**Background**

Warehouses and factories need a driverless counterbalanced pallet stacker. It moves loaded pallets between floor storage, conveyors and racks where drivers are scarce on late shifts. It shares its aisles with people. We expect to sell 400 a year.

**Goals**

- Carry 2,000 kg at a load centre of 500 mm, and lift it 3,000 mm in less than 25 s.
- Travel at 1.3 m/s or more empty, and 1.1 m/s or more laden.
- Pick up pallets of 1,200 x 1,000 mm that stand up to 60 mm to one side of their marks, without a second approach. Set them down within 25 mm.
- Work two shifts a day and charge in breaks without help.
- Let a technician exchange the battery from the side of the truck.

**Constraints**

- Height with the forks down: 2,450 mm at most, for existing doorways.
- Width over everything that sticks out: 1,350 mm at most. Length with forks: 3,600 mm at most.
- Turning radius: 2,000 mm at most.
- Empty mass: 4,000 kg at most, for the customers' goods lifts.
- Forks must be exchangeable with customers' stock: fork carriage to ISO 2328, class 2A.
- Site chargers supply 48 V at up to 150 A.
- Level indoor concrete, 5 to 40 °C, dusty.
- Safety to ISO 3691-4. A person on either side must be able to stop the truck by hand.
- Build cost: EUR 40,000 at most at the stated volume.

**Design reasoning**

Positions are in mm from the load axle: x toward the forks, z up from the floor.

**1. Balance comes first**

The fork face lies 282 ahead of the load axle, so the load acts at 282 + 500 = 782. Its moment is 2,000 × 0.782 = 1,564 kg m. I aim for 1.6 times that from the empty truck: at 3,500 kg, its centre of mass must lie about 715 behind the axle. Both figures are estimates until the first truck is weighed.

With a wheelbase of 1,440, the laden drive wheel keeps (2,502 − 1,564) / 1.44 = 650 kg. Each load wheel carries (5,500 − 650) / 2 = 2,425 kg.

The weight sits at the tail. The rear bulkhead is 80 thick and weighs about 418 kg. Two flank slabs, four bay slabs and a floor slab add about 646 kg. A cast weight would need a pattern and more room, since iron is less dense. Flame-cut plate needs no tooling, which suits the cost aim at 400 a year.

**2. One driven, steered wheel**

Two driven load wheels would steer without a swivel, but only 97 lies between frame plate and flank, and the 90 wide tyre fills it. So one 343 x 135 wheel at the rear both drives and steers.

- **Drive:** rolling at 2 % and accelerating at 0.3 m/s² take 1.08 + 1.65 = 2.7 kN, or 470 Nm at the wheel. A 5 kW motor with 27:1 gives 540 Nm and 1.5 m/s.
- **Steering:** turning the empty truck's wheel on the spot takes about 0.5 × 17 kN × 0.135 / 4 = 290 Nm. The servo, 45:1 reducer and 90:17 gears give 500 Nm.
- **Travel:** ±90° lets the truck turn about its load axle. Welded stops act at ±95°.
- **Bearing:** a 400 slewing bearing sits in a separate 25 mm drive plate, milled after welding. Fourteen M12 screws hold the plate under three ledges, and the wheel load presses it against them.

**3. A two-stage mast hung high**

A single-stage mast would need rails about 3.6 m tall, and the doorway stops that. Three stages would add rails, rollers and chains for a lower height that nobody asked for. Two stages with a 1,500 stroke, doubled by chains, give 3,000.

- **Cylinders:** two of 50 bore. They carry 2 × (2,000 + 400) + 230 = 5,030 kg, or 49.3 kN, at 12.6 MPa before losses. The relief valve opens at 18 MPa.
- **Speed:** 18 L/min over 3,927 mm² moves the rods at 76 mm/s and the forks at 153 mm/s.
- **Chains:** each carries 11.8 kN with the load centred, and up to about 16 kN with it shifted 80 to one side, against a strength of 75 kN.
- **Rollers:** 420 apart. The load alone puts 19.6 × 0.845 / 0.42 / 2 = 20 kN on each.
- **Rails:** 160 x 60 x 18 channel in S355. That moment gives 16.6 kNm / 2 / 173 cm³ = 48 MPa in each.

The mast tilts on trunnions at 1,015, not at its foot. At full lift and 2° forward, a load centred at 3,650 moves out 92; with a pivot at axle height it would move 123. Two cylinders act 780 below the trunnions. At full lift, tipped forward, load and carriage need about 20 kNm of push; even pulling, the weaker direction, gives 29 kNm.

**4. Load wheels in a narrow gap**

The tyres are 230 x 90. Their front is about 37 from the backrest's sides when the mast tips forward, so little growth is possible. Each runs on two 30211 bearings on a 55 stub axle. With the load shifted 80, bending at the inner seat is 25.5 kN × 33 mm / 16,300 mm³ = 52 MPa.

**5. Forks that correct themselves sideways**

Steering out a 60 mm error needs a second approach. The fork frame therefore slides ±80 on bronze strips. At rated load the strips carry about 115 kN in all; greased, they need 12 to 17 kN to slide. A 63/32 cylinder pulls with 28 kN at 12 MPa, where its own relief valve opens.

The fork bars follow class 2A, in S355. Two 100 x 50 posts beside the hooks lead the upper bar's twist into the lower one. The forks are bought, rated 1,250 kg each, and latch at 560, 680 or 824 overall width.

**6. Seeing people and pallets**

Two safety scanners hang in the rear corners, turned 45°, and look out through a slit near the floor. Each sees one flank and the tail. Cameras and lidars sit on a gantry, above the truck's own body. A 3D camera between the forks finds the pallet. Two stop buttons are on the gantry and two on the mast, one of each per side.

Nothing certified looks along the forks, so the safety controller allows 0.3 m/s forks first. Long runs go tail first.

**7. Energy and moving leads**

The battery holds 48 V × 300 Ah = 14.4 kWh. At an assumed mean of 1.5 kW that lasts 9.6 h, and one hour at 150 A returns half. It rolls out through a door in the right flank; the charging contacts are on the left.

The looms climb inside the gantry posts. Two hoses and three leads pass over sheaves with the chains. The 7 mm leads bend to 70 radius, and a sprung slider takes up their slack. The motor's leads lie in a level loop between a cleat on the steering axis and one on the bulkhead.

**8. Processes for 400 a year**

- **Chassis, mast, gantry:** laser- or flame-cut plate, sawn bar and channel, welded. Flat parts locate in jigs and need few machined faces.
- **Hood and top cover:** vacuum-formed ABS. Injection tools for covers this large would not pay; forming needs one male tool each, and asks for draft and rounded edges.
- **Stop pods:** injection moulded, since the tool is small.
- **Pins, axles, hubs:** turned.
- **Bought:** motors, gearbox, cylinders, bearings, battery, controllers and sensors.

**Order of assembly**

1. Weld and paint the chassis. Bolt in the drive plate, then the counterweights.
2. Fit scanners, roller tracks, load wheels, drive unit and steering.
3. Fit the power panel, tilt cylinders, hydraulics and battery.
4. Set the wired gantry on shims.
5. Build the mast with carriage and forks, lower it into the saddles, cap the trunnions and pin the tilt cylinders.
6. Fit covers; bleed, calibrate and load-test.

**Service access**

- The top cover comes off with mast and gantry in place.
- Two rear panels unscrew to reach the drive wheel.
- Tilt pins, trunnions and the loaded slide strips have grease nipples.

**Check against the brief**

- **2,000 kg at 500:** to be tested. 2,425 kg, or about 2,600 kg on one side with the load shifted 80, is high for a 230 x 90 tyre. I buy a high-load grade, and its maker must confirm the duty.
- **Lift 3,000:** met, 2 × 1,500 of stroke. **Under 25 s:** met by calculation, 20 s.
- **Speed:** met by calculation tail first, 1.5 m/s empty and 1.3 m/s laden; missed forks first, at 0.3 m/s. Before release, a certified scanner must watch the forks' path, also past a carried pallet and at added cost, or the buyer must accept 0.3 m/s there. Still to be worked out are the scanner's price and a place from which a carried pallet doesn't hide the path.
- **60 mm offset:** the ±80 travel covers it and leaves 20 for the truck's own error; to be tested. **Placing within 25 mm:** to be tested.
- **Two shifts with self-charging:** to be tested. At the assumed 1.5 kW, 16 h take 24 kWh, so the breaks must return 9.6 kWh, or about 1.3 h at 150 A. **Battery from the side:** met, it is 430 wide and the frame's opening 450.
- **Height:** met, 2,225 over the aerial guards, of 2,450. **Width:** met, about 1,215 with the forks fully shifted, of 1,350. **Length:** met, about 3,250 with the mast tilted back, of 3,600.
- **Turning radius:** met, about 1,760 of 2,000.
- **Mass:** met on the estimate of 3,500 kg, of 4,000; to be weighed.
- **Class 2A carriage:** designed to it; to be gauged with customers' forks.
- **48 V, 150 A:** not shown yet. The contacts are rated at 150 A, without margin; their heating is to be tested at 40 °C, and if they run too hot, larger ones must go in.
- **Dust and temperature:** to be tested.
- **ISO 3691-4, including stability:** to be tested. **Stop buttons on either side:** met, two a side, about 1,320 above the floor.
- **EUR 40,000:** not costed; the parts and the work must be priced at 400 a year before release. Cut plate, formed covers and bought drives serve it.

Trade-offs that stay open until the work named here is done:

- Only the drive wheel brakes. With 650 kg on it and a grip of 0.5, the laden truck slows at 0.58 m/s² and needs about 1.5 m from 1.3 m/s. With 0.5 s assumed for the reaction, that makes 0.65 + 1.46 = 2.1 m. So at this speed the scanners' field is set to reach 2.5 m beyond the tail, within their range of 3 m. Before the truck goes among people, the laden stop must be measured on a dusty floor with the reaction time in it; if the field doesn't outreach it, the laden speed must come down.
- Roller contact on the rails is estimated at 640 MPa, and at 720 with a quarter added for dynamics, so rail wear needs an endurance test.
- If the side shift were blocked at the main relief's 18 MPa, its anchor welds might see about 250 MPa. So it has its own relief valve in the valve block, set to 12 MPa: it pulls with 28 kN, which leaves 11 over the 17 needed for drier strips and the hoses' losses, and the welds see about 170 MPa. That needs a strain-gauge test. Since side shifting loads these welds both ways, their fatigue life must also be worked out before release.

The model still lacks one of the changes named above: the certified scanner for the forks' path.

design.py (build123d, millimetres) builds the pieces and their assembly, and ends with product, the parts list, where each made piece names the folder of its shop programs. Its other words: bodies: what moves as one, the first standing still; joins: how the copies of a body hold; joints: a tree, each at 0 in the pose drawn; stops: copies that meet at the end of a range; loops: pins that close a linkage; couples: gears, screws, belts and cables; rolls: how it runs on the floor; springs: their two ends; cables: drawn only; order: each copy with the way it comes from, and how far; show: about six seconds of the product at work; along: threaded on before the wire is fixed; carries: the load of its use; yearly: how many are made in a year; spec: the ratings, loads, sizes and flows of such a product; drives: what moves each axis; tools: tool points with their payload; unit: two parts of one bought reducer or screw. Part 1 of 7:

FILE: design.py
"""Driverless counterbalanced stacker, 2000 kg, 3000 lift. x points to the forks from the load axle, z up from the floor."""

import math
from functools import cache

from build123d import *


HANDS = (-1, 1)  # right (door side), left


def both_sides(half):
    """An outline from its half, mirrored about the first axis."""
    return list(half) + [(u, -v, *r) for u, v, *r in reversed(half) if v]


def circle(d, count, first=0):
    return [(d / 2 * math.cos(a), d / 2 * math.sin(a)) for a in (math.radians(first + 360 * k / count) for k in range(count))]


def corners(u, v, centre=(0, 0)):
    return [(centre[0] + a * u, centre[1] + b * v) for a in HANDS for b in HANDS]


X, Y, Z = Vector(1, 0, 0), Vector(0, 1, 0), Vector(0, 0, 1)
CUT = Mode.SUBTRACT
UPRIGHT = (Align.CENTER, Align.CENTER, Align.MIN)
PITCH = {3: 0.5, 4: 0.7, 5: 0.8, 6: 1, 8: 1.25, 10: 1.5, 12: 1.75, 14: 2, 16: 2, 20: 2.5}
CLEAR = {3: 3.4, 4: 4.5, 5: 5.5, 6: 6.6, 8: 9, 10: 11, 12: 13.5, 14: 15.5, 16: 17.5, 20: 22}
LEAD = 1  # lead-in chamfer of bores and shaft ends
NUTS = {6: (10, 5.2), 8: (13, 6.8), 10: (16, 8.4), 12: (17, 4), 16: (24, 14.8)}  # flats, height: ISO 4032, and the thin lock nut of an M12 sensor
WASHERS = {5: (5.3, 10, 1), 6: (6.4, 12, 1.6), 10: (10.5, 20, 2), 12: (13, 24, 2.5)}  # ISO 7089
LOOM_D, LEAD_D = 36, 12  # holes for a loom and for one lead
CIRCLIPS = {20: (19, 1.2, 1.3), 40: (37.5, 1.75, 1.85), 45: (42.5, 1.75, 1.85)}  # DIN 471: groove, thickness, groove width
SHOULDER_SCREWS = {6: (5, 9.5, 10, 4.5), 10: (8, 13, 16, 7)}  # ISO 7379: thread, its length, the head's diameter and height
SEAM = 0.6  # between panels that lie flush

# Chassis
HALF = 530  # half the body's width
SKIN = 5
SKIN_Y = HALF - SKIN
PLATE = 25
FRAME_Y = 433
BAY = FRAME_Y - PLATE  # half the room between the frame plates
BELLY, FRAME_TOP, FRAME_REAR, FRAME_FRONT = 140, 955, -1500, 58
FLOOR_TOP = BELLY + PLATE
BULKHEAD, REAR_THICK = 20, 80  # the rear one is also counterweight
REAR_WALL, MID_WALL, FRONT_WALL = -1200, -650, -280  # the bulkheads' rear faces
FRAME_OUTLINE = [(FRAME_REAR, BELLY, 10), (-1480, 70, 20), (-240, 70, 30), (-160, 55, 30), (75, 55, 40), (75, 230, 30), (FRAME_FRONT, 290, 30), (FRAME_FRONT, FRAME_TOP, 5), (-1420, FRAME_TOP, 30), (FRAME_REAR, 480, 30)]
TAIL, TAIL_HALF, CORNER_X, BAND_END = -1697, 451, -1608, -1560
BAND_TOP, SCAN_TOP, SCAN_LOW = 215, 135, 99  # the scanners look out between the last two
BAND_PATH = both_sides([(BAND_END, HALF), (CORNER_X, HALF), (TAIL, TAIL_HALF)])
BAND_SLOTS, BAND_SLOT_Z, BAND_WEB, BAND_BEND = (67, 203), 176, 85, 6
BAND_SCREWS = [(-243, BAND_SLOT_Z), (243, BAND_SLOT_Z), (0, BAND_SLOT_Z), (0, 116)]
BAND_SEAM = [(296, BAND_TOP), (296, 205), (278, 190), (278, 162), (296, 147), (296, SCAN_TOP)]  # (y, z) between a corner and its panel
PANEL_SEAM = [(22, SCAN_LOW + SEAM), (22, 132), (-22, 160), (-22, BAND_TOP)]  # between the two panels
BAND_STRAP, BAND_STRAP_Y = (88, 25, 8), 272  # behind the seams
CORNER_WINDOW, CORNER_WINDOW_Z = (90, 26), 156  # the scanner's lamps show here
CORNER_GUARD_ENDS, CORNER_GUARD_Z, CORNER_GUARD = (-1504, 397), (126, 186), 2  # x on the flank, y on the tail
CORNER_SCREWS_Z, CORNER_SCREW_EDGE = (145, 167), 14
BUMPER_WIDE, BUMPER_HIGH, BUMPER_END, BUMPER_BEND = 20, 35, -302, 40
BUMPER_PATH = [(BUMPER_END, HALF), *BAND_PATH[1:-1], (BUMPER_END, -HALF)]
BUMPER_TAB = [(-330, SCAN_LOW - BUMPER_HIGH, 3), (-150, SCAN_LOW - BUMPER_HIGH, 3), (-215, 118, 10), (-275, 118, 5), (-288, SCAN_LOW, 5), (-330, SCAN_LOW, 3)]
BUMPER_TAB_SCREWS = [(-250, 102), (-195, 78)]
SCANNER_X, SCANNER_Y, SCANNER_TOP, SCANNER_SCREWS = -1602, 437, 181, [(0, -30), (0, 30), (-30, 0)]
SCANNER_TURN, SCANNER_LEAD, SCANNER_SHELF = 45, (-1530, 462), 8  # each looks along its flank and across the tail
HANGER_AT, HANGER = (-1320, 515.5), (40, 8, SCANNER_TOP - SCAN_LOW)  # edge-on to the scanner, so that its shadow hides no leg
SKIN_TOP, POST_REAR = 1097, -1337
SKIN_SLANT = ((-148, 975), (30, 225))  # the flank's front edge
SKIN_SLITS = [((-169, 869), (-131, 707)), ((-106, 606), (-44, 346))]
RIB_X = (-1146, -636)
DOOR_X, DOOR_Z, DOOR_GAP = (-1118, -658), (195, 918), 2
DOOR_MIDDLE = sum(DOOR_X) / 2
DOOR_TONGUE, DOOR_TONGUE_X = (60, 100, 5), (DOOR_MIDDLE - 110, DOOR_MIDDLE + 110)  # they reach down behind the sill, so that the open door leans 8 degrees and stays
SILL = (490, 80, 20)
DOOR_STOP = (30, 60, 5)
LATCH_Z, LATCH_PAN, LATCH_BEZEL = 840, (72, 104), (116, 140, 1.5)
LATCH_SCREWS = corners(46, 42)
KEY_HOLE, KEY_PLATE, KEY_SLOT = (-1177, 841), (52, 76, 2), (38, 58)
PIN_COVER = [(-58, 72, 14), (48, 62, 14), (56, -8, 14), (22, -70, 14), (-34, -66, 14)]
PIN_COVER_SCREWS = [(-41, 56), (38, 32), (10, -56)]
CHARGE_X, CHARGE_Z, CHARGE_PITCH, CHARGE_PAD = -970, 424, 97, (255, 190, 4)
CHARGE_SCREWS, CHARGE_STUDS = [(-108, 0), (108, 0)], [(0, s * CHARGE_PITCH / 2) for s in HANDS]
CHARGE_EYES = [(CHARGE_X - 67, 299), (CHARGE_X + 67, 299)]
CONTACT, CONTACT_SCREWS = (194, 46, 4), [(-70, 0), (70, 0)]
CONTACT_BOSS, CONTACT_STUD, CABLE_LUG = (20, 24), 20, 3  # the lug is clamped on the boss, metal to metal
SHELF_Z, SHELF_X, SHELF = 855, (-1336, RIB_X[0]), 20  # the gantry's seats
GANTRY_SHIM = 3  # under each foot, chosen from 0 to 6 so that the gantry stands plumb
FOOT_SCREWS, FOOT_FLOAT = [(-1315, -23), (-1245, -23), (-1175, -23), (-1175, 22)], 3  # (x, y from the middle of the pocket), in slots
POCKET_Y, POCKET = (FRAME_Y + SKIN_Y) / 2, SKIN_Y - FRAME_Y
LOOM_HOLE = (-1296, 905)

# Counterweights
SLAB, BAY_SLAB, FLOOR_SLAB = 80, 100, 35
LEDGE_Z = SCANNER_TOP + SCANNER_SHELF  # the flank slabs stand on the scanners' shelves
FLANK_WEIGHT = [(FRAME_REAR, LEDGE_Z, 20), (-1150, LEDGE_Z, 20), (-1150, 800, 20), (-1414, 800, 20)]
WEIGHT_BOLTS, FLANK_EYE = [(-1400, 540), (-1300, 740)], (-1305, 16)  # a lifting thread over the centre of mass
BAY_WEIGHT_X, BAY_WEIGHT_Y, BAY_TONGUE_Z = (-1645, REAR_WALL - 15), (255, 357), (BAND_TOP, 380)
BAY_BOLTS_X = (-1478, -1260)  # the crane draws each slab up to the deck by these threads

# Battery
TRACK, TRACK_AT, TRACK_SCREWS = (50, 940, 32), (182, -42), [(0, y) for y in (-300, 0, 300)]  # the roller tracks run out to the door's sill
TRACK_ROLLER, TRACK_AXLE_Z, TRACK_PITCH, TRACK_ROLLERS = 32, 24, 100, 10
BATTERY_X, BATTERY_Z = (-1105, -675), (FLOOR_TOP + TRACK_AXLE_Z + TRACK_ROLLER / 2, 800)
BATTERY_MIDDLE = sum(BATTERY_X) / 2
BATTERY_BAR, BATTERY_BAR_X, BATTERY_STOP = 8, -810, (SILL[0], 60, 12)
BATTERY_BAR_SCREWS, BATTERY_SCREWS = ([(BATTERY_BAR_X + s * 65, z) for s in HANDS] for z in (892, 765))
PLUG_AT, PLUG, PLUG_SOCKET = (-1025, 680), (120, 80, 55), 20  # in the battery's end, right behind the door and beside the clamp
PLUG_LEADS = [(22 * k, 38) for k in range(-2, 3)]
TRAY_REAR, TRAY_FRONT = REAR_WALL + REAR_THICK - BULKHEAD, MID_WALL + BULKHEAD
TRAY_X, TRAY_Y, TRAY = (TRAY_REAR + TRAY_FRONT) / 2, 335, (TRAY_FRONT - TRAY_REAR, 130, 3)
TRAY_SCREWS = corners((TRAY[0] - BULKHEAD) / 2, 56)
FLOOR_WEIGHT, FLOOR_WEIGHT_BOLTS = 300, [(BATTERY_MIDDLE, -250), (BATTERY_MIDDLE, 250)]

# Load wheels
WHEEL_R, WHEEL_WIDE, HUB_R, BAND_R = 115, 90, 85, 89
WHEEL_Y = HALF - WHEEL_WIDE
HUB_LIP, HUB_SCREWS, HUB_CAP, HUB_DOME = 4, circle(120, 3), (140, 4), (42, 6)  # the cap lies flush in the hub; its dome's radius and height
AXLE_D, AXLE_SPIGOT, AXLE_COLLAR, AXLE_RELIEF, SEAL_LAND = 55, 80, 90, 51.8, 70
AXLE_PITCH, AXLE_NUT, WHEEL_SEAL = 2, (75, 11), 10
TAPER_ROLLER_BEARING_BORE = 55  # bore
TAPER_ROLLER_BEARING_OD = 100  # outside diameter
TAPER_ROLLER_BEARING_T = 22.75  # width in all, back to back
TAPER_ROLLER_BEARING_B = 21  # width of the inner ring
TAPER_ROLLER_BEARING_CW = 18  # width of the outer ring
TAPER_ROLLER_BEARING_RI = 2  # inner ring: corner radius at the back, smallest
TAPER_ROLLER_BEARING_RO = 1.5  # outer ring: corner radius at the back, smallest
TAPER_ROLLER_BEARING_ROLLER = 10.6  # roller diameter, middle
TAPER_ROLLER_BEARING_N = 20  # rollers
TAPER_ROLLER_BEARING_ANGLE = 14.931  # outer raceway from the axis
TAPER_ROLLER_BEARING_LEAN = 13.149  # roller axis from the shaft's axis
TAPER_ROLLER_BEARING_APEX = -154.252  # height where the cones meet
TAPER_ROLLER_BEARING_S = 170.338  # from there to the roller's middle
CONE_OD, CONE_WIDE = TAPER_ROLLER_BEARING_OD, TAPER_ROLLER_BEARING_T  # bearing 30211
CONE_SEATS = (12, 66)  # the inner rings' backs, from the wheel's inner face
BEARING_SHIM = 0.5  # chosen from 0.3 to 1.3 for 0.02 to 0.1 of end play

# Hood and top cover: (x, z) points of the crown line, from the tail forward
HOOD_FOOT, HOOD_CHEST, HOOD_SHOULDER = (TAIL + SKIN + 0.7, 190), (-1628, 921), (-1606, 962)
CROWN_REAR, CROWN_FRONT, COVER_NOSE = (-1205, 1157), (-800, 1157), (-205, 1031)
HOOD_SEAM = -1340  # behind the posts
SHELL_Y = SKIN_Y - 1  # both shells tuck in behind the skins
HOOD_WALL, COVER_WALL = 2.8, 3.1  # what is left of 5 and 4 mm sheet
SHELL_EDGE, CREASE = 16, 12  # radii of the facets' edges and of the creases
CHANNEL_HALF, CHANNEL_DEEP, CHANNEL_FOOT = (240, 335), 14, 8  # half widths at the shoulder and on the crown; the radius at its foot
RECESS_Z, RECESS_HALF, RECESS_DEEP = (290, 845), (158, 250), 10
COVER_HEM, NOTCH_X, NOTCH_Y = 985, -1228, 467
HOOD_REAR_SCREWS = [(-334, 202), (334, 202)]
HOOD_SIDE_SCREW, COVER_SCREWS = (-1358, 850), [(-1190, 1017), (-1118, 1002), (-330, 1002)]
TAPPING_D, TAPPING_PILOT = 4.8, 3.8
SHELL_DRAFT = 0.045  # of their sides
SHELL_WASHER, THICK_WASHER = (5.5, 12, 2), (5.5, 12, 3)  # stuck to the steel, and squeezed in the gap that the draft leaves at each screw
SCREW_BLOCK, BLOCK_SLANT = (20, 20, 15), 4  # glued in behind each screw

# Gantry
POST_WIDE, POST_WALL, FOOT = 50, 3, 12
POST_Y = SKIN_Y - POST_WIDE / 2
POST_GAP = 4  # to the skins and the frame plates, between which the lower posts and their feet go down
LOWER_Y, PACKER = POST_Y - POST_GAP, (60, 340, POST_GAP)
LOWER_POST, LOWER_DEEP = ((-1298, SHELF_Z + FOOT), (-1262, 1465)), 80  # ends of its axis
POST_LEAN = math.degrees(math.atan2(LOWER_POST[1][0] - LOWER_POST[0][0], LOWER_POST[1][1] - LOWER_POST[0][1]))
UPPER_POST_X, UPPER_DEEP = -1272, 100
POST_FRONT = UPPER_POST_X + UPPER_DEEP / 2
BOX_FLOOR, BOX_ROOF, BOX_FRONT, BOX_SHEET, THIN = LOWER_POST[1][1], 1910, -1160, 3, 2
BOX_PATH = [(-1335, BOX_FLOOR), (POST_FRONT + 4, BOX_FLOOR), (BOX_FRONT, 1484), (BOX_FRONT, 1884), (POST_FRONT + 4, BOX_ROOF), (-1324, BOX_ROOF)]
LID_PATH = [(-1326, BOX_ROOF), (-1356, 1894), (-1375, 1540), (-1337, BOX_FLOOR)]  # the control box's door
CHIN_Z, CHIN_HALF, CHIN_SLIT = 1508, 215, THIN + 0.4
SCREEN_Z, SCREEN, SCREEN_WINDOW, SCREEN_HOLE, SCREEN_SCREWS = 1716, (320, 254, 12), (278, 212), (286, 224), corners(152, 90)
BUTTON_DROP, BUTTON_PITCH, BUTTON_HOLE = 167, 64, 22.3
BUTTONS = [(k * BUTTON_PITCH, -BUTTON_DROP) for k in range(-2, 3)]
LID_SCREWS, LID_TAB, LID_PAD = corners(508, 150), 8, (32, 44, 3)
HINGE_X, HINGE_Y, HINGE_PLATE = -1302, 278, (20, 70, 5)
HINGE_SCREWS = [(HINGE_X, s * 25) for s in HANDS]
HINGE_AXIS, HINGE_KNUCKLE = (LID_PATH[0][0], BOX_ROOF + 6), 40  # the middle knuckle is welded to the door
DOOR_CLEAT, CLEAT_PAD = (20, 25, 50, 28, 18), (20, 50, 8)  # bore, width, length, height and the reach of its screws
ROOF_CLEAT_AT, DOOR_CLEAT_AT, DOOR_LOOP = (-1280, 60), (180, 135), (-1294, -25, 1780)  # the door's leads hang between the two cleats, along the hinge
GAS_SPRING_PIN, GAS_SPRING_EYE_Y, GAS_SPRING_LUG = (-1336, 1828), 510, (-59, 21)  # on the cheek; on the door, down from the screen's middle and behind its face
GAS_LONG, GAS_STROKE, GAS_TUBE, GAS_ROD, GAS_PISTON = 265, 100, (15, 130), 6, (12, 6)  # between the eyes when fully out; tube and piston: diameter and length
GAS_EYE, GAS_NECK = (6.1, 12, 6), 16  # hole, outside and thickness; from the eye's middle to its shoulder
SPRING_LUG, SPRING_CLEVIS, CLEVIS_SLOT = 10, (26, 16), 6.6
HANDSET_SOCKET = (-1305, 340)
STRIP_X, STRIP_Z, STRIP, STRIP_SCREW = -1276, 1690, (56, 348, 8), 155
POD_AT, POD_R, POD_DEEP, POD_WALL, POD_FOOT, POD_SCREWS = (-1344, 1325), 40, 56, 2.5, 3, [(0, -27), (0, 27)]
POST_LOOM, POST_LEAD = LOOM_HOLE[1] - LOWER_POST[0][1], POD_AT[1] - LOWER_POST[0][1] - 2  # holes along the lower post
LIDAR_LEADS, NOSE_LEAD = [(-470, 45), (470, 45)], (60, 72)
BEAM_LOW, BEAM_TOP, BEAM_STEP = 2090, 2205, 2165
BEAM_REAR, BEAM_HALF, BEAM_END, BEAM_FRONT = -1411, 495, -1331, -1160
NOSE_X, NOSE_HALF, NOSE_ROOT, NOSE_LOW = -1545, 137, 190, 2118
NOSE_BLEND = 30  # where the nose grows out of the beam
BEAM_PATH = both_sides([(BEAM_END - 0.4 * THIN, HALF), (BEAM_REAR, BEAM_HALF), (BEAM_REAR, NOSE_ROOT), (NOSE_X, NOSE_HALF)])
PAN_X, PAN, PAN_SCREWS = -1255, (180, 250, 12), corners(76, 111)  # the cover over the hand hole in the beam's floor
PAN_SPACER = (CLEAR[4], 10, PAN[2] - THIN)  # welded in under each of its screws
BEAM_FRONT_PATH = both_sides([(POST_FRONT, -SKIN_Y), (POST_FRONT, -440), (BEAM_FRONT, -380)])
BEAM_LID_PATH = [(BEAM_FRONT, BEAM_STEP), (POST_FRONT - 3, BEAM_STEP), (-1325, BEAM_TOP), (NOSE_X, BEAM_TOP)]
BEAM_LID_SCREWS = [(BEAM_REAR + THIN + 17, y) for y in (-450, -240, 240, 450)]
NOSE_SLOPE = math.degrees(math.atan2(NOSE_LOW - BEAM_LOW, BEAM_REAR - NOSE_X))
LENS_Z, CORNER_LENS_Z, LENS_THREAD = 2166, 2154, 32
GUARD_Y, GUARD_X, GUARD, GUARD_BEND = 345, -1375, (130, 16, 8), 12  # aerial guards: length, height, wire
GUARD_PATH = [(-GUARD[0] / 2, -THIN), (-GUARD[0] / 2, GUARD[1]), (GUARD[0] / 2, GUARD[1]), (GUARD[0] / 2, -THIN)]  # their legs are welded into holes in the lid
AERIAL, AERIAL_SCREWS = (30, 100, 9), [(0, -35), (0, 35)]  # under each guard
LIDAR, LIDAR_ARM, LIDAR_TILT = 60, 56, 35
LIDAR_SCREWS = circle(32, 2, LIDAR_TILT + 90)
CORNER_LIDAR = (550, 2112)
CHEEK_OUTLINE = [(POST_REAR, SKIN_TOP + 1), (-1150, SKIN_TOP + 1), (-1150, SKIN_TOP + 3), (-1188, SKIN_TOP + 10, 30), (-1194, 1200, 200), (POST_FRONT, 1460, 10), (BOX_FRONT + 2, 1482, 8), (BOX_FRONT + 2, 1886, 8),
                 (POST_FRONT, 1915, 5), (POST_FRONT, BEAM_LOW - SEAM), (-1325, BEAM_LOW - SEAM), (-1325, 1914, 5), (-1358, 1896, 5),
                 (-1377, 1540, 10), (POST_REAR, 1460, 10), (POST_REAR, 1385, 40), (POD_AT[0] - 28, POD_AT[1] + 28), (POD_AT[0] - 28, POD_AT[1] - 28), (POST_REAR, 1265, 40)]
BEAM_END_OUTLINE = [(BEAM_END, BEAM_LOW), (POST_FRONT, BEAM_LOW), (POST_FRONT, BEAM_STEP), (-1325, BEAM_TOP), (BEAM_END, BEAM_TOP)]
RACK_X, RACK_Z, RACK_HALF, RACK_RAIL = BOX_FRONT - BOX_SHEET - 12, 1685, 470, (25, 340, 12)
RACK_SCREWS = corners(445, 140)

# Mast
MAST_X, RAIL_DEEP, RAIL_WIDE, RAIL_WALL = -24, 160, 60, 18
RAIL_REAR, RAIL_FRONT = MAST_X - RAIL_DEEP / 2, MAST_X + RAIL_DEEP / 2
OUTER_Y, INNER_Y = 400, 335  # the rails' backs
OUTER_Z, INNER_Z = (60, 2145), (60, 2130)
RAIL_EYE, RAIL_BOSS = (MAST_X + 35, 2095), (56, 16, 3)  # the mast is craned by these holes
STROKE = 1500  # of the cylinders; the chains double it
TOP_TIE, TIE = 30, 40
TOP_TIE_REAR, WRAP_REAR, WRAP_Z, FOOT_TIE_Z = -262, -222, 1745, 290
STAY_Y, STAY = 262, (60, 12)
HEAD_TIE_Z, HEAD_TIE_REAR = 2082, -178
HEAD_TIE_GAP = 12  # its wings pass behind the outer rails, and the laden mast leans toward them
CROSS_TIE_Z, CROSS_TIE = (150, 1709), 95
TRUNNION_Z, TRUNNION_D, BUSH_D, SPIGOT = 1015, 60, 72, 24
SADDLE, SADDLE_Y, SADDLE_SCREWS = (140, 60, 35), 450, [(-54, 0), (54, 0)]
TRUNNION_COLLAR, TRUNNION_SHIM = 5.5, 5  # each pack of shims is chosen from 2 to 8, to centre the mast on the tilt lugs with 0.5 of play a side
TRUNNION_LONG = SADDLE_Y - OUTER_Y + 2
GREASE_NIPPLE_D = 6  # thread, major diameter
GREASE_NIPPLE_DEEP = 5.5  # length of the thread
GREASE_NIPPLE_AF = 7  # hexagon, across flats
GREASE_NIPPLE_BODY = 3  # height of the hexagon
GREASE_NIPPLE_ANGLE = 0  # the head's lean from the thread's axis
GREASE_NIPPLE_Z = 3  # height at which the head's axis leaves the thread's
GREASE_NIPPLE_OUT = 0  # along the head's axis to its foot
GREASE_NIPPLE_HEAD = 6.5  # diameter of the head's bead, which the coupler grips
CAP_HIGH = 60
TILT_PIN, TILT_Y, LUG_REACH, PIN_D = (-160, 235), 357, 56, 25
TILT_ANCHOR = MID_WALL + BULKHEAD + LUG_REACH
TILT_RANGE, TILT_STROKE, CLEVIS = (-4, 2), (-27.6, 54.8), 62  # back and forward; the rods' travel from upright
TILT_BUSH, CLEVIS_PLAY = 28, 2.5  # the wrapped bushes' outside; on each side of a lug
PIN_ENDS, PIN_SLOT = (-1, CLEVIS + 13), (5.5, 4)  # from the fork's outer face; width and depth of the slot for the keeper
PIN_KEEPER, PIN_KEEPER_SCREWS = (20, 44, 5), [(PIN_D / 2 + 8, s * 13) for s in HANDS]  # it keeps the pin in its fork, and from turning there
RAM_X, RAM_Y, RAM_D, RAM_BORE, RAM_ROD, RAM_TOP = -145, 315, 63, 50, 36, 1975
CLAMP_Z, CLAMP, CLAMP_SCREW = 1507, 25, 42
CLAMP_GAP = 4  # between a clamp's seat and the inner rail that runs past it
CLAMP_HALF, STEADY, STEADY_X = 52, (60, 40, 8), RAM_X - 9.5  # a screw in a tab on the rail's edge steadies each strap
SHEAVE_X, SHEAVE_Z, CHAIN_R, CHAIN_Y, SHEAVE_WIDE, SHEAVE_PIN = -125, 2002, 62, 218, 50, 40
SHEAVE_BORE = SHEAVE_PIN + 0.1
HANGER_Y, HANGER_PLATE = (170, 246), 20  # inner faces
HOSE_SHEAVE_Y, HOSE_JOURNAL, HOSE_Y = 85, 46, (106, 146)
LEAD_SHEAVE_Y, SHEAVE_HOLES, SHEAVE_HOLE = 110, circle(82, 5, 90), 20  # the left sheave is the narrower
FLEX_D, FLEX_Y, FLEX_PITCH, FLEX_R = 7, 138, 18, 70  # three continuous-flex leads, bent to 10 diameters
FLEX_TRACKS = [FLEX_Y + k * FLEX_PITCH for k in (-1, 0, 1)]
LEAD_CLEAT = (FLEX_D, 25, 56, 2 * (FLEX_R - CHAIN_R), FLEX_PITCH / 2)
SLIDER, SLIDER_GUIDES, SLIDER_TRAVEL, GUIDE = (25, 104, 60), [(0, -40), (0, 40)], (-10, 30), (10, 100)  # the leads' tensioner takes up 1.5% of chain wear
SLIDER_SPRING, SPRING_POCKET = (1.2, 14, 14, 85), (15, 30)  # wire, outside, active coils, free length
SLIDER_X, SLIDER_Z = SHEAVE_X - FLEX_R + (LEAD_CLEAT[3] + SLIDER[0]) / 2, WRAP_Z - SLIDER_TRAVEL[1] - SLIDER[2]
SPRING_FITTED, SLIDER_CLEAT_Z = SLIDER_TRAVEL[1] + SPRING_POCKET[1], 15
COUPLER_AT, COUPLER = (330, 890), (50, 50, 40)  # on the front bulkhead: the leads that flex are unplugged here
ANCHOR_STUDS, ANCHOR_SLEEVE = (70, 150), (17, 22, 65)  # on the carriage and on the mast, where the chains are set
ROLLER_D, ROLLER_WIDE, ROLLER_BORE, ROLLER_SEAT = 123.5, 30, 45, 7  # rollers come in steps of 0.3 and are chosen to suit the channel
TRACK_GAP = OUTER_Y - RAIL_WALL - INNER_Y  # from a stub's root to the web that its pad runs on
HOSE_D = 13
SHEAVES = {"Hose sheave": (HOSE_SHEAVE_Y, HOSE_Y, 16, CHAIN_R - 7, CHAIN_R + 10),  # where it begins, its tracks, their width and root, and its rim: nothing can pass between rim and head tie
           "Lead sheave": (LEAD_SHEAVE_Y, FLEX_TRACKS, 8, FLEX_R - FLEX_D / 2, FLEX_R + 6)}
HOSE_CLAMP_Y, HOSE_CLAMP, HOSE_SEAT, HOSE_STRAP, HOSE_GRIP = sum(HOSE_Y) / 2, 70, 20, 14, 17.5  # the clamps grip rubber liners
HOSE_CLAMP_SEATS = [(0, y - HOSE_CLAMP_Y) for y in HOSE_Y]
SHEAVE_CLIP, ROLLER_CLIP = HANGER_Y[1] + HANGER_PLATE + 0.7, ROLLER_SEAT + ROLLER_WIDE + 0.1  # where the circlip grooves begin
ROLLER_TREAD = (6, 43)  # the outer ring is wider than the inner: 640 MPa on the rails at rated load, 720 with a quarter for dynamics
PAD_SOCKET, PAD_SHIM = (20, 10), 0.5  # the shims are chosen for 0.3 of side play
CARRIAGE_STOP = (100, 35, 25)  # 6 above the top rollers at full lift
MAST_ROLLERS, CARRIAGE_ROLLERS = (150, 570), (105, 525)
STATION_AT, STATION = (RAIL_REAR + 48, 1314), (76, 66)
STATION_SCREWS = [(0, -26), (0, 26)]
REEL_AT, REEL, REEL_SCREWS = (-150, 60), (70, 130, 130), [(0, -77), (0, 77)]  # draw-wire encoder
SPLITTER_AT, TILT_SENSOR_AT, SMALL_EARS = (-188, -75), (-150, 200), [(0, -35), (0, 35)]
HEIGHT_SWITCH_AT, HEIGHT_SWITCH, SWITCH_SCREWS = (RAIL_REAR - 28, 288), (50, 26, 20), [(-15, 0), (5, 0)]  # under the foot tie: it loses the inner rail when the forks pass 0.45 m

# Carriage, side shifter and forks
CARRIAGE_Y = INNER_Y - RAIL_WALL - TRACK_GAP
CARRIAGE_REAR, CARRIAGE_BAR_X, CARRIAGE_BAR, CARRIAGE_BAR_Z = -84, 144, (850, 100, 40), (200, 390)  # bright drawn bars
CARRIAGE_POST = (50, 370, 30)
CHAIN_LUG_Z = 300
WEAR, WEAR_SCREWS, WEAR_SUNK, SHIFT_PLAY = (480, 30, 8), [(-205, 0), (20, 0), (225, 0)], 2.5, 1  # the wells over the screws' heads hold grease
SHIFT, SHIFT_AT, SHIFT_BORE, SHIFT_ROD, SHIFT_WALL = 80, (118, 525), 63, 32, 5
SHIFT_PIN, SHIFT_EYE, SHIFT_EAR = 20, (44, 20), (28, 22, 15)  # spherical eyes: diameter, width; the ears reach so far from and toward the barrel
SHIFT_GUSSET, SHIFT_GUSSET_Z = (60, 15), (350, 550)  # widths of foot and head; it backs the ears on the left carriage plate and leads the cylinder's thrust into the upper bar
HOOK_Y, HOOK_WIDE, HOOK_ARM, HOOK_LIP, HOOK_BACK, KEEPER_BACK = 115, 90, 35, 25, 100, 76
GREASE_WAY, HOOK_NIPPLE_Z = 5, -14
KEEPER_SCREWS = (-25, 25)
FORK_LOW, FORK_THICK, FORK_WIDE, FORK_Y, FORK_LONG, FORK_TOP = 8, 40, 122, 351, 1200, 585
FORK_BACK, FORK_HEEL, FORK_TIP_RISE, FORK_TIP = 242, 15, 8, 40
FORK_BAR = (1020, 100, 50)
FORK_BAR_X = FORK_BACK - FORK_BAR[2]
ISO_LOW, ISO_HIGH, ISO_LIP, ISO_LIP_HIGH, ISO_FLANK, ISO_SLOT = FORK_LOW + 76, 407, 16, 13, 20, 95  # ISO 2328 class 2A; the lip's flank in degrees, and the slot where the forks come off
ISO_SLOPE = math.tan(math.radians(ISO_FLANK))
ISO_ROOT = ISO_LIP + ISO_LIP_HIGH * ISO_SLOPE
FORK_BAR_Z = (ISO_LOW + FORK_BAR[1] / 2, ISO_LOW + ISO_HIGH - FORK_BAR[1] / 2)
FORK_NOTCHES, NOTCH = (219, 279, FORK_Y), 16  # 560, 680 and 824 over the forks
FORK_HOOK, HOOK_HIGH, FORK_CORNER = (40, 90), (55, 28), 15  # reach and width; the upper hook's height and the lower's; the chamfers of the shank's top
LATCH_X, LATCH_D = -10, 16
STOUT_POST, STOUT_POST_Y = 100, 170  # beside the hooks, they lead the upper bar's twist down to the lower bar
NIPPLE_WELL = (16, 12)  # the forks slide past the lower bar's nipples
CAMERA_PLATE, CAMERA_GAP, CAMERA_LEAD = 220, 10, 30  # it stands on the lower bar and ends short of the upper, so it carries no load
SENSOR_PLATE, LOAD_SENSORS, SENSOR_FACE = (130, (54, 120), 8), [(-45, 68), (45, 68)], 200  # they look under the lower bar, 20 above the blades: load present, and pallet home
LOOP_ARM, LOOP_CLEAT_X, LOOP_Z = (130, 50, 8), 95, (110, 280)  # the leads hang in a loop from the chain lug to this arm; the loop's foot and the arm's height
SHIFT_ENCODER_AT, JUNCTION_AT, CARRIAGE_UNIT = (-62, -10), (62, -10), (50, 50, 60)  # behind the camera plate
FORK_POST_HOLES = (300, 357)
TIP_SENSOR_Z, TIP_POCKET, LEAD_GROOVE = 24, 75, (6, 7)  # above the blade's underside; the lead lies in the flank, where the fork is hardly stressed
REST_X, REST_DEEP, REST_BAR, REST_Z, REST_BEND = 204, 70, 10, (105, 1005), 85
REST_HALF = FORK_BAR[0] / 2 + REST_BAR
REST_FLARE, REST_FLARE_Z = 20, (520, 700)  # its sides grow deeper toward the fork bars
REST_SCREWS = [(FORK_BAR_X + FORK_BAR[2] / 2, z) for z in (FORK_BAR_Z[0], 455)]
REST_PATH = [(REST_HALF, REST_Z[0]), (REST_HALF, REST_Z[1]), (-REST_HALF, REST_Z[1]), (-REST_HALF, REST_Z[0])]
REST_PLATE_Z, REST_SLATS, SLAT = (595, 700), (-321, -107, 107, 321), (40, 8)

# Drive and steering
DRIVE_X, DRIVE_R, DRIVE_WIDE = -1440, 171.5, 135
HELICAL_Z, HELICAL_WIDE = 356, 18
GEARBOX_Z, SLEW_Z, SLEW_HIGH, DECK_Z, SLEW_SEAT = 352, 398, 40, 440, 3  # the deck is a weldment of its own: the ring's seat is milled in it, and then it is bolted in
DECK_TOP = DECK_Z + PLATE
DECK_CLAMP_HOLES = corners(170, 150)  # for the milling fixture
DECK_GAP, LEDGE, SIDE_LEDGE, FRONT_LEDGE = 3, 15, (295, 32), (40, 700)  # the wheel presses the deck up against three ledges, which are welded in while a jig plate holds them in one plane
SIDE_LEDGE_AT, FRONT_LEDGE_AT = (REAR_WALL - SIDE_LEDGE[0] / 2, BAY - SIDE_LEDGE[1] / 2), (REAR_WALL - FRONT_LEDGE[0] / 2, 0)
SIDE_LEDGE_SCREWS, FRONT_LEDGE_SCREWS = [(x, -4) for x in (-120, -40, 40, 120)], [(-4, y) for y in range(-250, 251, 100)]
NECK_D, RACE_D, SLEW_D, PILOT_D = 260, 330, 400, 170
INNER_BOLTS, OUTER_BOLTS, MOTOR_BOLTS, WHEEL_BOLTS = circle(296, 8, 22.5), circle(368, 8, 22.5), circle(228, 6, 30), circle(100, 5, 90)
MODULE, RING_TEETH, PINION_TEETH, BACKLASH = 4, 90, 17, 0.2
RING_Z, PINION_WIDE, PINION_BORE, KEY, KEYWAY = 482, 30, 22, 6, 13.8
STEER_Y = MODULE * (RING_TEETH + PINION_TEETH) / 2
BRACKET_Z, BRACKET, BRACKET_POSTS, STEER_SCREWS = 515, 12, corners(75, 45, (0, 31)), corners(40, 40)
BRACKET_DOWELS, BRACKET_BLOCK, STEER_PILOT = [(-75, 31), (75, 31)], (25, 114, BRACKET_Z - DECK_TOP), 60
DOWEL_D, DOWEL_L, DOWEL_IN = 8, 24, 14
DOWEL_TIGHT, DOWEL_FREE = DOWEL_D - 0.03, DOWEL_D + 0.02  # reamed in the block and in the bracket
STEER_LIMIT, STOP_R, STOP_HEAD, STEER_STOP = 95, 155, 18, (50, 20, 15)  # the controller keeps within 90 degrees; a screw's head under the ring gear meets the stops
HOME_R, HOME_ANGLE = 150, 60
HOME_AT = (HOME_R * math.cos(math.radians(HOME_ANGLE)), HOME_R * math.sin(math.radians(HOME_ANGLE)))
ANGLE_ENCODER, ANGLE_FLANGE, ANGLE_PILOT, ANGLE_SCREWS = 130, 108, 80, circle(95, 3, 60)  # the safe steering encoder runs in the ring gear, at this angle from straight ahead
ANGLE_AT = (STEER_Y * math.cos(math.radians(ANGLE_ENCODER)), STEER_Y * math.sin(math.radians(ANGLE_ENCODER)) - STEER_Y)  # on the bracket
MOTOR_Z, MOTOR_FLANGE, MOTOR_D, MOTOR_LONG, MOTOR_SHAFT = RING_Z + PLATE, 15, 190, 313, 28
BRAKE_HIGH, BRAKE_SCREWS, ENCODER_SCREWS = 65, circle(145, 3, 60), circle(74, 2, 90)
CLEAT_POSTS, CLEAT_POST, CLEAT_DISC = circle(120, 3), 50, (136, 5)  # a disc over the encoder holds the motor's leads on the steering axis
MOTOR_CLEAT, WALL_CLEAT_AT = (30, 25, 60, 40, 23), (-1160, -60)  # their loop ends on top of the rear bulkhead
BEVEL_Y, HELICAL_RATIO, BEVEL_RATIO = 98, 3.6, 7.5
WHEEL_FACE = -5  # the wheel's web lies on the output flange here
FAN_AT, FAN_SCREWS = (-1570, -275), corners(52.5, 52.5)

# Hydraulic unit
PUMP_AT, PUMP_FEET, PUMP_AXIS, PUMP_SCREWS = (-455, -90), (105, 90), 100, [(0, -53), (0, 53)]
PUMP_ELBOWS = [(-75, 60), (75, 60)]  # suction and pressure; they point up
TANK_Z, TANK, TANK_EARS = 730, (190, 440, 260), (238, 90)
VALVE_Z, VALVE_SCREWS, HOSE_WINDOW, WINDOW_HALF = 780, (110, 30), (370, 660), 170
VALVE_COILS = {name: 44 * (k - 2.5) for k, name in enumerate(("lower", "hold", "tip", "back", "left", "right"))}  # lowering, load holding, tilt and side shift both ways
VALVE_PORTS = {name: 32 * (k - 3.5) for k, name in enumerate(("left back", "left tip", "pump", "lift", "right", "left", "right tip", "right back"))}

# Electrics: (place on its panel, width, height, depth), and each unit's terminals
HEAT_PLATE, HEAT_PLATE_HALF, HEAT_PLATE_Z, HEAT_PLATE_SCREWS = 8, 395, (485, 940), corners(384, 205, (0, 715))
POWER_UNITS = {"Traction controller": ((290, 805), 165, 210, 75), "Pump controller": ((-290, 805), 165, 210, 75), "Steering controller": ((-315, 580), 110, 130, 50),  # none stands behind the traction motor
               "Converter": ((-168, 835), 70, 150, 55), "Contactor": ((168, 690), 70, 100, 70), "Main fuse": ((168, 855), 60, 110, 40), "Branch fuses": ((300, 540), 130, 70, 40),
               "Sounder": ((-185, 540), 80, 70, 45)}
LINK_CLAMPS, LINK_CLAMP, LINK_PITCH, POWER_D = [(-50, 620), (50, 620)], (25, 60, 30), 30, 14  # they hold the two links to the pump controller against the plate
RACK_UNITS = {"Computer": ((-290, 0), 230, 180, 70), "Safety controller": ((-75, 0), 180, 110, 90), "Network switch": ((100, 0), 150, 130, 40), "Radio": ((290, 110), 120, 50, 30),
              "Control fuses": ((-60, 125), 130, 56, 40)}
TERMINALS = {**dict.fromkeys(("Traction controller", "Pump controller"), ("plus", "minus", "key", "sto", "can", "signal", "u", "v", "w")),
             "Steering controller": ("home", "encoder", "motor", "can", "sto", "key", "plus", "minus"), "Converter": ("minus", "plus", "out"), "Contactor": ("in", "coil", "mirror", "out"), "Main fuse": ("in", "out"),
             "Branch fuses": ("converter in", "converter out", "key in", "key out", "steering in", "steering out"), "Sounder": ("in",), "Computer": ("mast", "handset", "can", "lan", "supply"),
             "Radio": ("lan", "aerial 2", "aerial 1"), "Control fuses": ("computer", "screen", "safety", "in", "switch", "board"),
             "Safety controller": ("carriage", "height", "steering", "handset", "scanner 2", "post 2", "mast 2", "mode", "reset", "mast 1", "sto", "lan", "supply", "stop 1", "stop 2", "mirror", "encoder", "post 1", "scanner 1"),
             "Network switch": ("supply", "computer", "safety", "pallet", "lidar 1", "lidar 3", "camera 3", "screen", "camera 1", "camera 2", "lidar 2", "radio")}
RACK_SHEET = 6
EAR = 10  # a unit's screws stand this far beyond its upper and lower edge
BOARD, BOARD_AT, BOARD_HOLES, STANDOFF = (200, 124, 1.6), (305, -50), corners(94, 56) + [(0, -56), (0, 56)], 10
BOARD_PLUGS = {"buttons": (-30, 51), "can": (40, 51), **{name: (13 * (k - 6.5), -29) for k, name in enumerate(("lights", "sounder", "fan", "supply", "stop 1", "stop 2", "contactor", "brake", *VALVE_COILS))}}


# ---------------------------------------------------------------- sketches and features that many pieces share


def area(points):
    return sum(a[0] * b[1] - b[0] * a[1] for a, b in zip(points, points[1:] + points[:1])) / 2


def profile(points, plane=Plane.XY):
    """A polygon; a third number rounds that corner."""
    points = list(points) if area(list(points)) > 0 else list(points)[::-1]
    with BuildSketch(plane) as sketch:
        Polygon(*[p[:2] for p in points], align=None)
        for u, v, *radius in points:
            if radius and radius[0]:
                fillet(sketch.vertices().sort_by_distance((u, v, 0))[0], radius[0])
    return sketch.sketch


def panel(u0, u1, v0, v1, radius=0, plane=Plane.XY):
    return profile([(u0, v0, radius), (u1, v0, radius), (u1, v1, radius), (u0, v1, radius)], plane)


def slot(a, b, width, plane=Plane.XY):
    with BuildSketch(plane) as sketch:
        SlotCenterPoint(((a[0] + b[0]) / 2, (a[1] + b[1]) / 2), b, width)
    return sketch.sketch


def folded(path, thickness, radius, plane=Plane.XY, blends={}):
    """The section of a folded sheet: path is one face, the metal lies to its left, radius is the inner one; blends gives some corners another."""
    points = [Vector(*p) for p in path]
    ways = [(b - a).normalized() for a, b in zip(points, points[1:])]
    near, far = [], []
    for k, (point, before, after) in enumerate(zip(points, ways[:1] + ways, ways + ways[-1:])):
        turn, inner = before.cross(after).Z, blends.get(k, radius)
        other = point + Z.cross(before + after) * (thickness / (1 + before.dot(after)))
        radii = (0, 0) if abs(turn) < 1e-9 else (inner + thickness, inner) if turn > 0 else (inner, inner + thickness)
        near.append((point.X, point.Y, radii[0]))
        far.append((other.X, other.Y, radii[1]))
    return profile(near + far[::-1], plane)


def moved(points, u, v):
    return [(x + u, y + v) for x, y in points]


def block(x0, x1, y0, y1, z0, z1, mode=Mode.ADD):
    with Locations(((x0 + x1) / 2, (y0 + y1) / 2, (z0 + z1) / 2)):
        Box(abs(x1 - x0), abs(y1 - y0), abs(z1 - z0), mode=mode)


def bosses(points, d, height, plane=Plane.XY, mode=Mode.ADD):
    """Cylinders that stand on the plane."""
    with Locations(plane), Locations(*points):
        Cylinder(d / 2, height, align=UPRIGHT, mode=mode)


def drill(points, d, depth, plane=Plane.XY):
    bosses(points, d, depth, plane, CUT)


def countersink(points, d, plane, sunk=0):
    """Seats for ISO 10642 heads, flush or sunk deeper; the plane's normal points into the metal."""
    with Locations(plane), Locations(*points):
        Cone(1.12 * d + sunk, d / 2, 0.62 * d + sunk, align=UPRIGHT, mode=CUT)


def turn(points, mode=Mode.ADD):
    """Revolves (radius, z) points about Z."""
    revolve(profile(points, Plane.XZ), Axis.Z, mode=mode)


def down(z):
    """The plane at height z that looks down; its second axis is -y."""
    return Plane((0, 0, z), X, -Z)


def at_y(y):
    """The (x, z) plane at y; it looks toward -y."""
    return Plane.XZ.offset(-y)


def at_x(x):
    """The (y, z) plane at x; it looks toward +x."""
    return Plane.YZ.offset(x)


def facet_block(planes, inset, radius, reach):
    """The convex body behind planes (point, outward normal), drawn in by inset, with its edges rounded."""
    with BuildPart() as body:
        block(*reach)
        for point, normal in planes:
            normal = Vector(normal).normalized()
            split(bisect_by=Plane(Vector(point) - normal * radius, z_dir=normal), keep=Keep.BOTTOM)
        offset(amount=radius - inset, kind=Kind.ARC)
    return body.part


def facet_pair(a, b, c):
    """The plane through three points on the left side, and its mirror image."""
    normal = (Vector(b) - Vector(a)).cross(Vector(c) - Vector(a))
    normal *= math.copysign(1, normal.Y)
    return [((a[0], s * a[1], a[2]), (normal.X, s * normal.Y, normal.Z)) for s in HANDS]


def facet(a, b):
    """The plane across the truck through two (x, z) points, listed clockwise as seen from the right side."""
    return (a[0], 0, a[1]), (a[1] - b[1], 0, b[0] - a[0])


def gear_outline(module, teeth, backlash):
    pitch, angle = module * teeth / 2, math.radians(20)
    base, tip, root = pitch * math.cos(angle), pitch + module, pitch - 1.25 * module
    involute = lambda a: math.tan(a) - a
    half = lambda r: (math.pi * module / 2 - backlash) / (2 * pitch) + involute(angle) - involute(math.acos(min(base / r, 1)))
    radii = [max(base, root) + (tip - max(base, root)) * share for share in (0, 0.12, 0.35, 0.65, 1)]
    polar = lambda r, a: (r * math.cos(a), r * math.sin(a))
    blend = 0.46 * module * (base > root)  # the hob's tip leaves it
    step, foot = 2 * math.pi / teeth, half(root) + blend / (root + blend)
    with BuildLine() as tooth:
        for s in HANDS:
            Spline(*[polar(r, s * half(r)) for r in radii])
            if blend:
                Line(polar(root + blend, s * half(root)), polar(base, s * half(root)))
                RadiusArc(polar(root + blend, s * half(root)), polar(root, s * foot), s * blend)
        ThreePointArc(polar(tip, -half(tip)), (tip, 0), polar(tip, half(tip)))
        ThreePointArc(polar(root, foot), polar(root, step / 2), polar(root, step - foot))
    with BuildSketch() as sketch:
        make_face([edge.rotate(Axis.Z, 360 * k / teeth) for k in range(teeth) for edge in tooth.edges()])
    return sketch.sketch


@cache
def flat_bar(length, width, thickness):
    with BuildPart() as bar:
        Box(length, width, thickness, align=UPRIGHT)
    return bar.part


# ---------------------------------------------------------------- standard parts


@cache
def make_screw(standard, d, length):
    with BuildPart() as screw:
        turn([(0, 0), (d / 2, 0), (d / 2, 0.6 - length), (d / 2 - 0.6, -length), (0, -length)])
        if standard == "ISO4017":  # hexagon head, threaded to the head
            with BuildSketch():
                RegularPolygon(NUTS[d][0] / 2, 6, major_radius=False)
            extrude(amount=round(0.66 * d, 1))
            chamfer(screw.faces().sort_by(Axis.Z)[-1].edges(), 0.05 * d)
            return screw.part
        if standard == "ISO4762":
            head, high = {3: 5.5, 4: 7, 5: 8.5, 6: 10, 8: 13, 10: 16, 12: 18, 14: 21, 16: 24, 20: 30}[d], d
            turn([(0, 0), (head / 2, 0), (head / 2, 0.9 * d), (head / 2 - 0.09 * d, d), (0, d)])
        elif standard == "ISO10642":
            high = 0
            turn([(0, 0), (1.12 * d, 0), (d / 2, -0.62 * d), (0, -0.62 * d)])
        else:  # button and pan heads
            head, high = (1.95 * d, 0.7 * d) if standard == "TAPPING" else (1.9 * d if d < 6 else 1.75 * d, 0.55 * d)
            turn([(0, 0), (head / 2, 0), (head / 2, 0.3 * high), (0.4 * head, 0.7 * high), (0.24 * head, high), (0, high)])
        with BuildSketch(Plane.XY.offset(high)):
            RegularPolygon((0.4 if standard == "ISO4762" else 0.3) * d, 6, major_radius=False)
        extrude(amount=-(0.55 if standard == "ISO4762" else 0.35) * d, mode=CUT)
    return screw.part


@cache
def make_nut(d):
    flats, high = NUTS[d]
    with BuildPart() as nut:
        with BuildSketch():
            RegularPolygon(flats / 2, 6, major_radius=False)
        extrude(amount=high)
        turn([(d / 2, 0), (0.48 * flats, 0), (0.6 * flats, 0.07 * flats), (0.6 * flats, high - 0.07 * flats), (0.48 * flats, high), (d / 2, high)], Mode.INTERSECT)
    return nut.part


def make_lock_nut(d):
    """ISO 7040, with a nylon insert."""
    flats, high = NUTS[d]
    with BuildPart() as nut:
        add(make_nut(d))
        turn([(d / 2, high), (0.47 * flats, high), (0.4 * flats, high + 0.3 * d), (d / 2, high + 0.3 * d)])
    return nut.part


def make_ring(bore, outside, thick):
    with BuildPart() as ring:
        turn([(bore / 2, 0), (outside / 2, 0), (outside / 2, thick), (bore / 2, thick)])
    return ring.part


def make_washer(d):
    return make_ring(*WASHERS[d])


def make_dowel():
    """ISO 8734."""
    r = DOWEL_D / 2
    with BuildPart() as pin:
        turn([(0, 0), (r - 0.4, 0), (r, 1.6), (r, DOWEL_L, 0.6), (0, DOWEL_L)])
    return pin.part

def make_shoulder_screw(d, shoulder):
    """ISO 7379; z = 0 is the seat of its shoulder."""
    size, long, head, high = SHOULDER_SCREWS[d]
    r, neck, top = size / 2, 0.38 * size, shoulder + high
    with BuildPart() as screw:
        turn([(0, -long), (r - 0.5, -long), (r, 0.5 - long), (r, -2.4), (neck, -2.4), (neck, 0), (d / 2, 0), (d / 2, shoulder), (head / 2, shoulder), (head / 2, top - 0.4), (head / 2 - 0.4, top), (0, top)])
        with BuildSketch(Plane.XY.offset(top)):
            RegularPolygon(d / 4, 6, major_radius=False)
        extrude(amount=-0.4 * d, mode=CUT)
    return screw.part


def cleat_screws(cleat):
    return [(0, s * cleat[4]) for s in HANDS]


def make_cleat(cleat, ways=(0,)):
    """A split cable cleat; its bores run along x."""
    bore, wide, long, high, _ = cleat
    with BuildPart() as clamp:
        extrude(panel(-wide / 2, wide / 2, -long / 2, long / 2, 3), high)
        drill([(y, high / 2) for y in ways], bore, wide, at_x(-wide / 2))
        drill(cleat_screws(cleat), CLEAR[5], high)
    return clamp.part


def make_clip_pin(d, clip):
    """A headed pin whose circlip groove begins at clip."""
    r, end = d / 2 - 0.04, clip + 3.7
    with BuildPart() as pin:
        turn([(0, -4), (r + 3, -4), (r + 3.5, -3.5), (r + 3.5, 0), (r, 0), *groove(d, clip, r), (r, end), (r - LEAD, end + LEAD), (0, end + LEAD)])
    return pin.part


def make_cable_bush(hole, sheet):
    """A snap bush; z = 0 is the seat of its flange."""
    r, barb = hole / 2, -sheet - 0.1
    with BuildPart() as bush:
        turn([(r - 1.3, 1.5, 0.7), (r + 2, 1.5), (r + 2, 0), (r - 0.1, 0), (r - 0.1, barb), (r + 0.5, barb), (r - 0.7, barb - 3), (r - 1.3, barb - 3)])
        with PolarLocations(r, 4):
            Box(4, 1.5, 10, align=(Align.CENTER, Align.CENTER, Align.MAX), mode=CUT)
    return bush.part


@cache
def make_circlip(shaft):
    """DIN 471, as it sits in its groove."""
    groove, thick, _ = CIRCLIPS[shaft]
    with BuildPart() as clip:
        with BuildSketch():
            Circle(groove / 2 + 1.5 + shaft / 15)
            with Locations((groove / 2 + 3, 0)):
                RectangleRounded(7, 14, 2)
            Circle(groove / 2, mode=CUT)
            Rectangle(shaft, 2, align=(Align.MIN, Align.CENTER), mode=CUT)
            with Locations((groove / 2 + 3.2, 4), (groove / 2 + 3.2, -4)):
                Circle(1, mode=CUT)
        extrude(amount=thick)
    return clip.part


def groove(shaft, z, r):
    """Profile points of a circlip groove that begins at z, for a profile that rises at radius r."""
    bottom, _, wide = CIRCLIPS[shaft]
    return [(r, z), (bottom / 2, z), (bottom / 2, z + wide), (r, z + wide)]


# ---------------------------------------------------------------- chassis


FLANK_GUARD_SCREWS = [(CORNER_GUARD_ENDS[0] - CORNER_SCREW_EDGE, z) for z in CORNER_SCREWS_Z]
TAIL_GUARD_SCREWS = [(CORNER_GUARD_ENDS[1] + CORNER_SCREW_EDGE, z) for z in CORNER_SCREWS_Z]
PAD_HOLES = [(u, v) for _, v in CHARGE_STUDS for u, _ in CONTACT_SCREWS]


def make_frame_plate():
    with BuildPart() as plate:
        extrude(profile(FRAME_OUTLINE), PLATE)
        extrude(panel(BATTERY_X[0] - 10, BATTERY_X[1] + 10, FLOOR_TOP, BATTERY_Z[1] + 70, 15), PLATE, mode=CUT)
        drill([(0, WHEEL_R)], AXLE_SPIGOT + 0.3, PLATE)
        drill([TILT_PIN], 60, PLATE)
        drill([LOOM_HOLE], LOOM_D + 8, PLATE)
        drill(WEIGHT_BOLTS, CLEAR[20], PLATE)
        drill(BATTERY_BAR_SCREWS, 10, PLATE)
    return plate.part


def make_floor_plate():
    with BuildPart() as plate:
        extrude(panel(REAR_WALL + REAR_THICK, FRONT_WALL + BULKHEAD, -BAY, BAY), PLATE)
        drill([(BATTERY_MIDDLE + s * TRACK_AT[0], TRACK_AT[1] + y) for s in HANDS for _, y in TRACK_SCREWS], 8, PLATE)
        drill(corners(*PUMP_FEET, PUMP_AT), 10, PLATE)
        drill(FLOOR_WEIGHT_BOLTS, 12, PLATE)
    return plate.part


def tray_holes(z):
    drill([(s * TRAY_Y + y, z) for s in HANDS for _, y in TRAY_SCREWS[:2]], 6, 18, at_y(FRAME_TOP))


def make_rear_bulkhead():
    with BuildPart() as wall:
        extrude(panel(-BAY, BAY, BELLY, FRAME_TOP), REAR_THICK)
        drill(HEAT_PLATE_SCREWS, 8, 25)
        drill([(0, REAR_THICK / 2)], 20, 45, at_y(FRAME_TOP))  # lifting thread
        drill([(WALL_CLEAT_AT[1], WALL_CLEAT_AT[0] - REAR_WALL + v) for _, v in cleat_screws(MOTOR_CLEAT)], 5, 16, at_y(FRAME_TOP))
        tray_holes(REAR_THICK - BULKHEAD / 2)
    return wall.part


def make_middle_bulkhead():
    with BuildPart() as wall:
        extrude(panel(-BAY, BAY, FLOOR_TOP, FRAME_TOP), BULKHEAD)
        drill(corners(*TANK_EARS, (0, TANK_Z)), 8, BULKHEAD)
        tray_holes(BULKHEAD / 2)
    return wall.part


def make_front_bulkhead():
    notch = [(BAY, FRAME_TOP), (BAY, 310), (305, 310, 20), (305, FLOOR_TOP)]  # the tilt cylinders pass here
    with BuildPart() as wall:
        extrude(profile(notch + [(-u, *rest) for u, *rest in reversed(notch)]), BULKHEAD)
        extrude(panel(-WINDOW_HALF, WINDOW_HALF, *HOSE_WINDOW, 30), BULKHEAD, mode=CUT)
        drill(corners(*VALVE_SCREWS, (0, VALVE_Z)), CLEAR[8], BULKHEAD)
        drill(moved(SMALL_EARS, *COUPLER_AT), 6, BULKHEAD)
    return wall.part
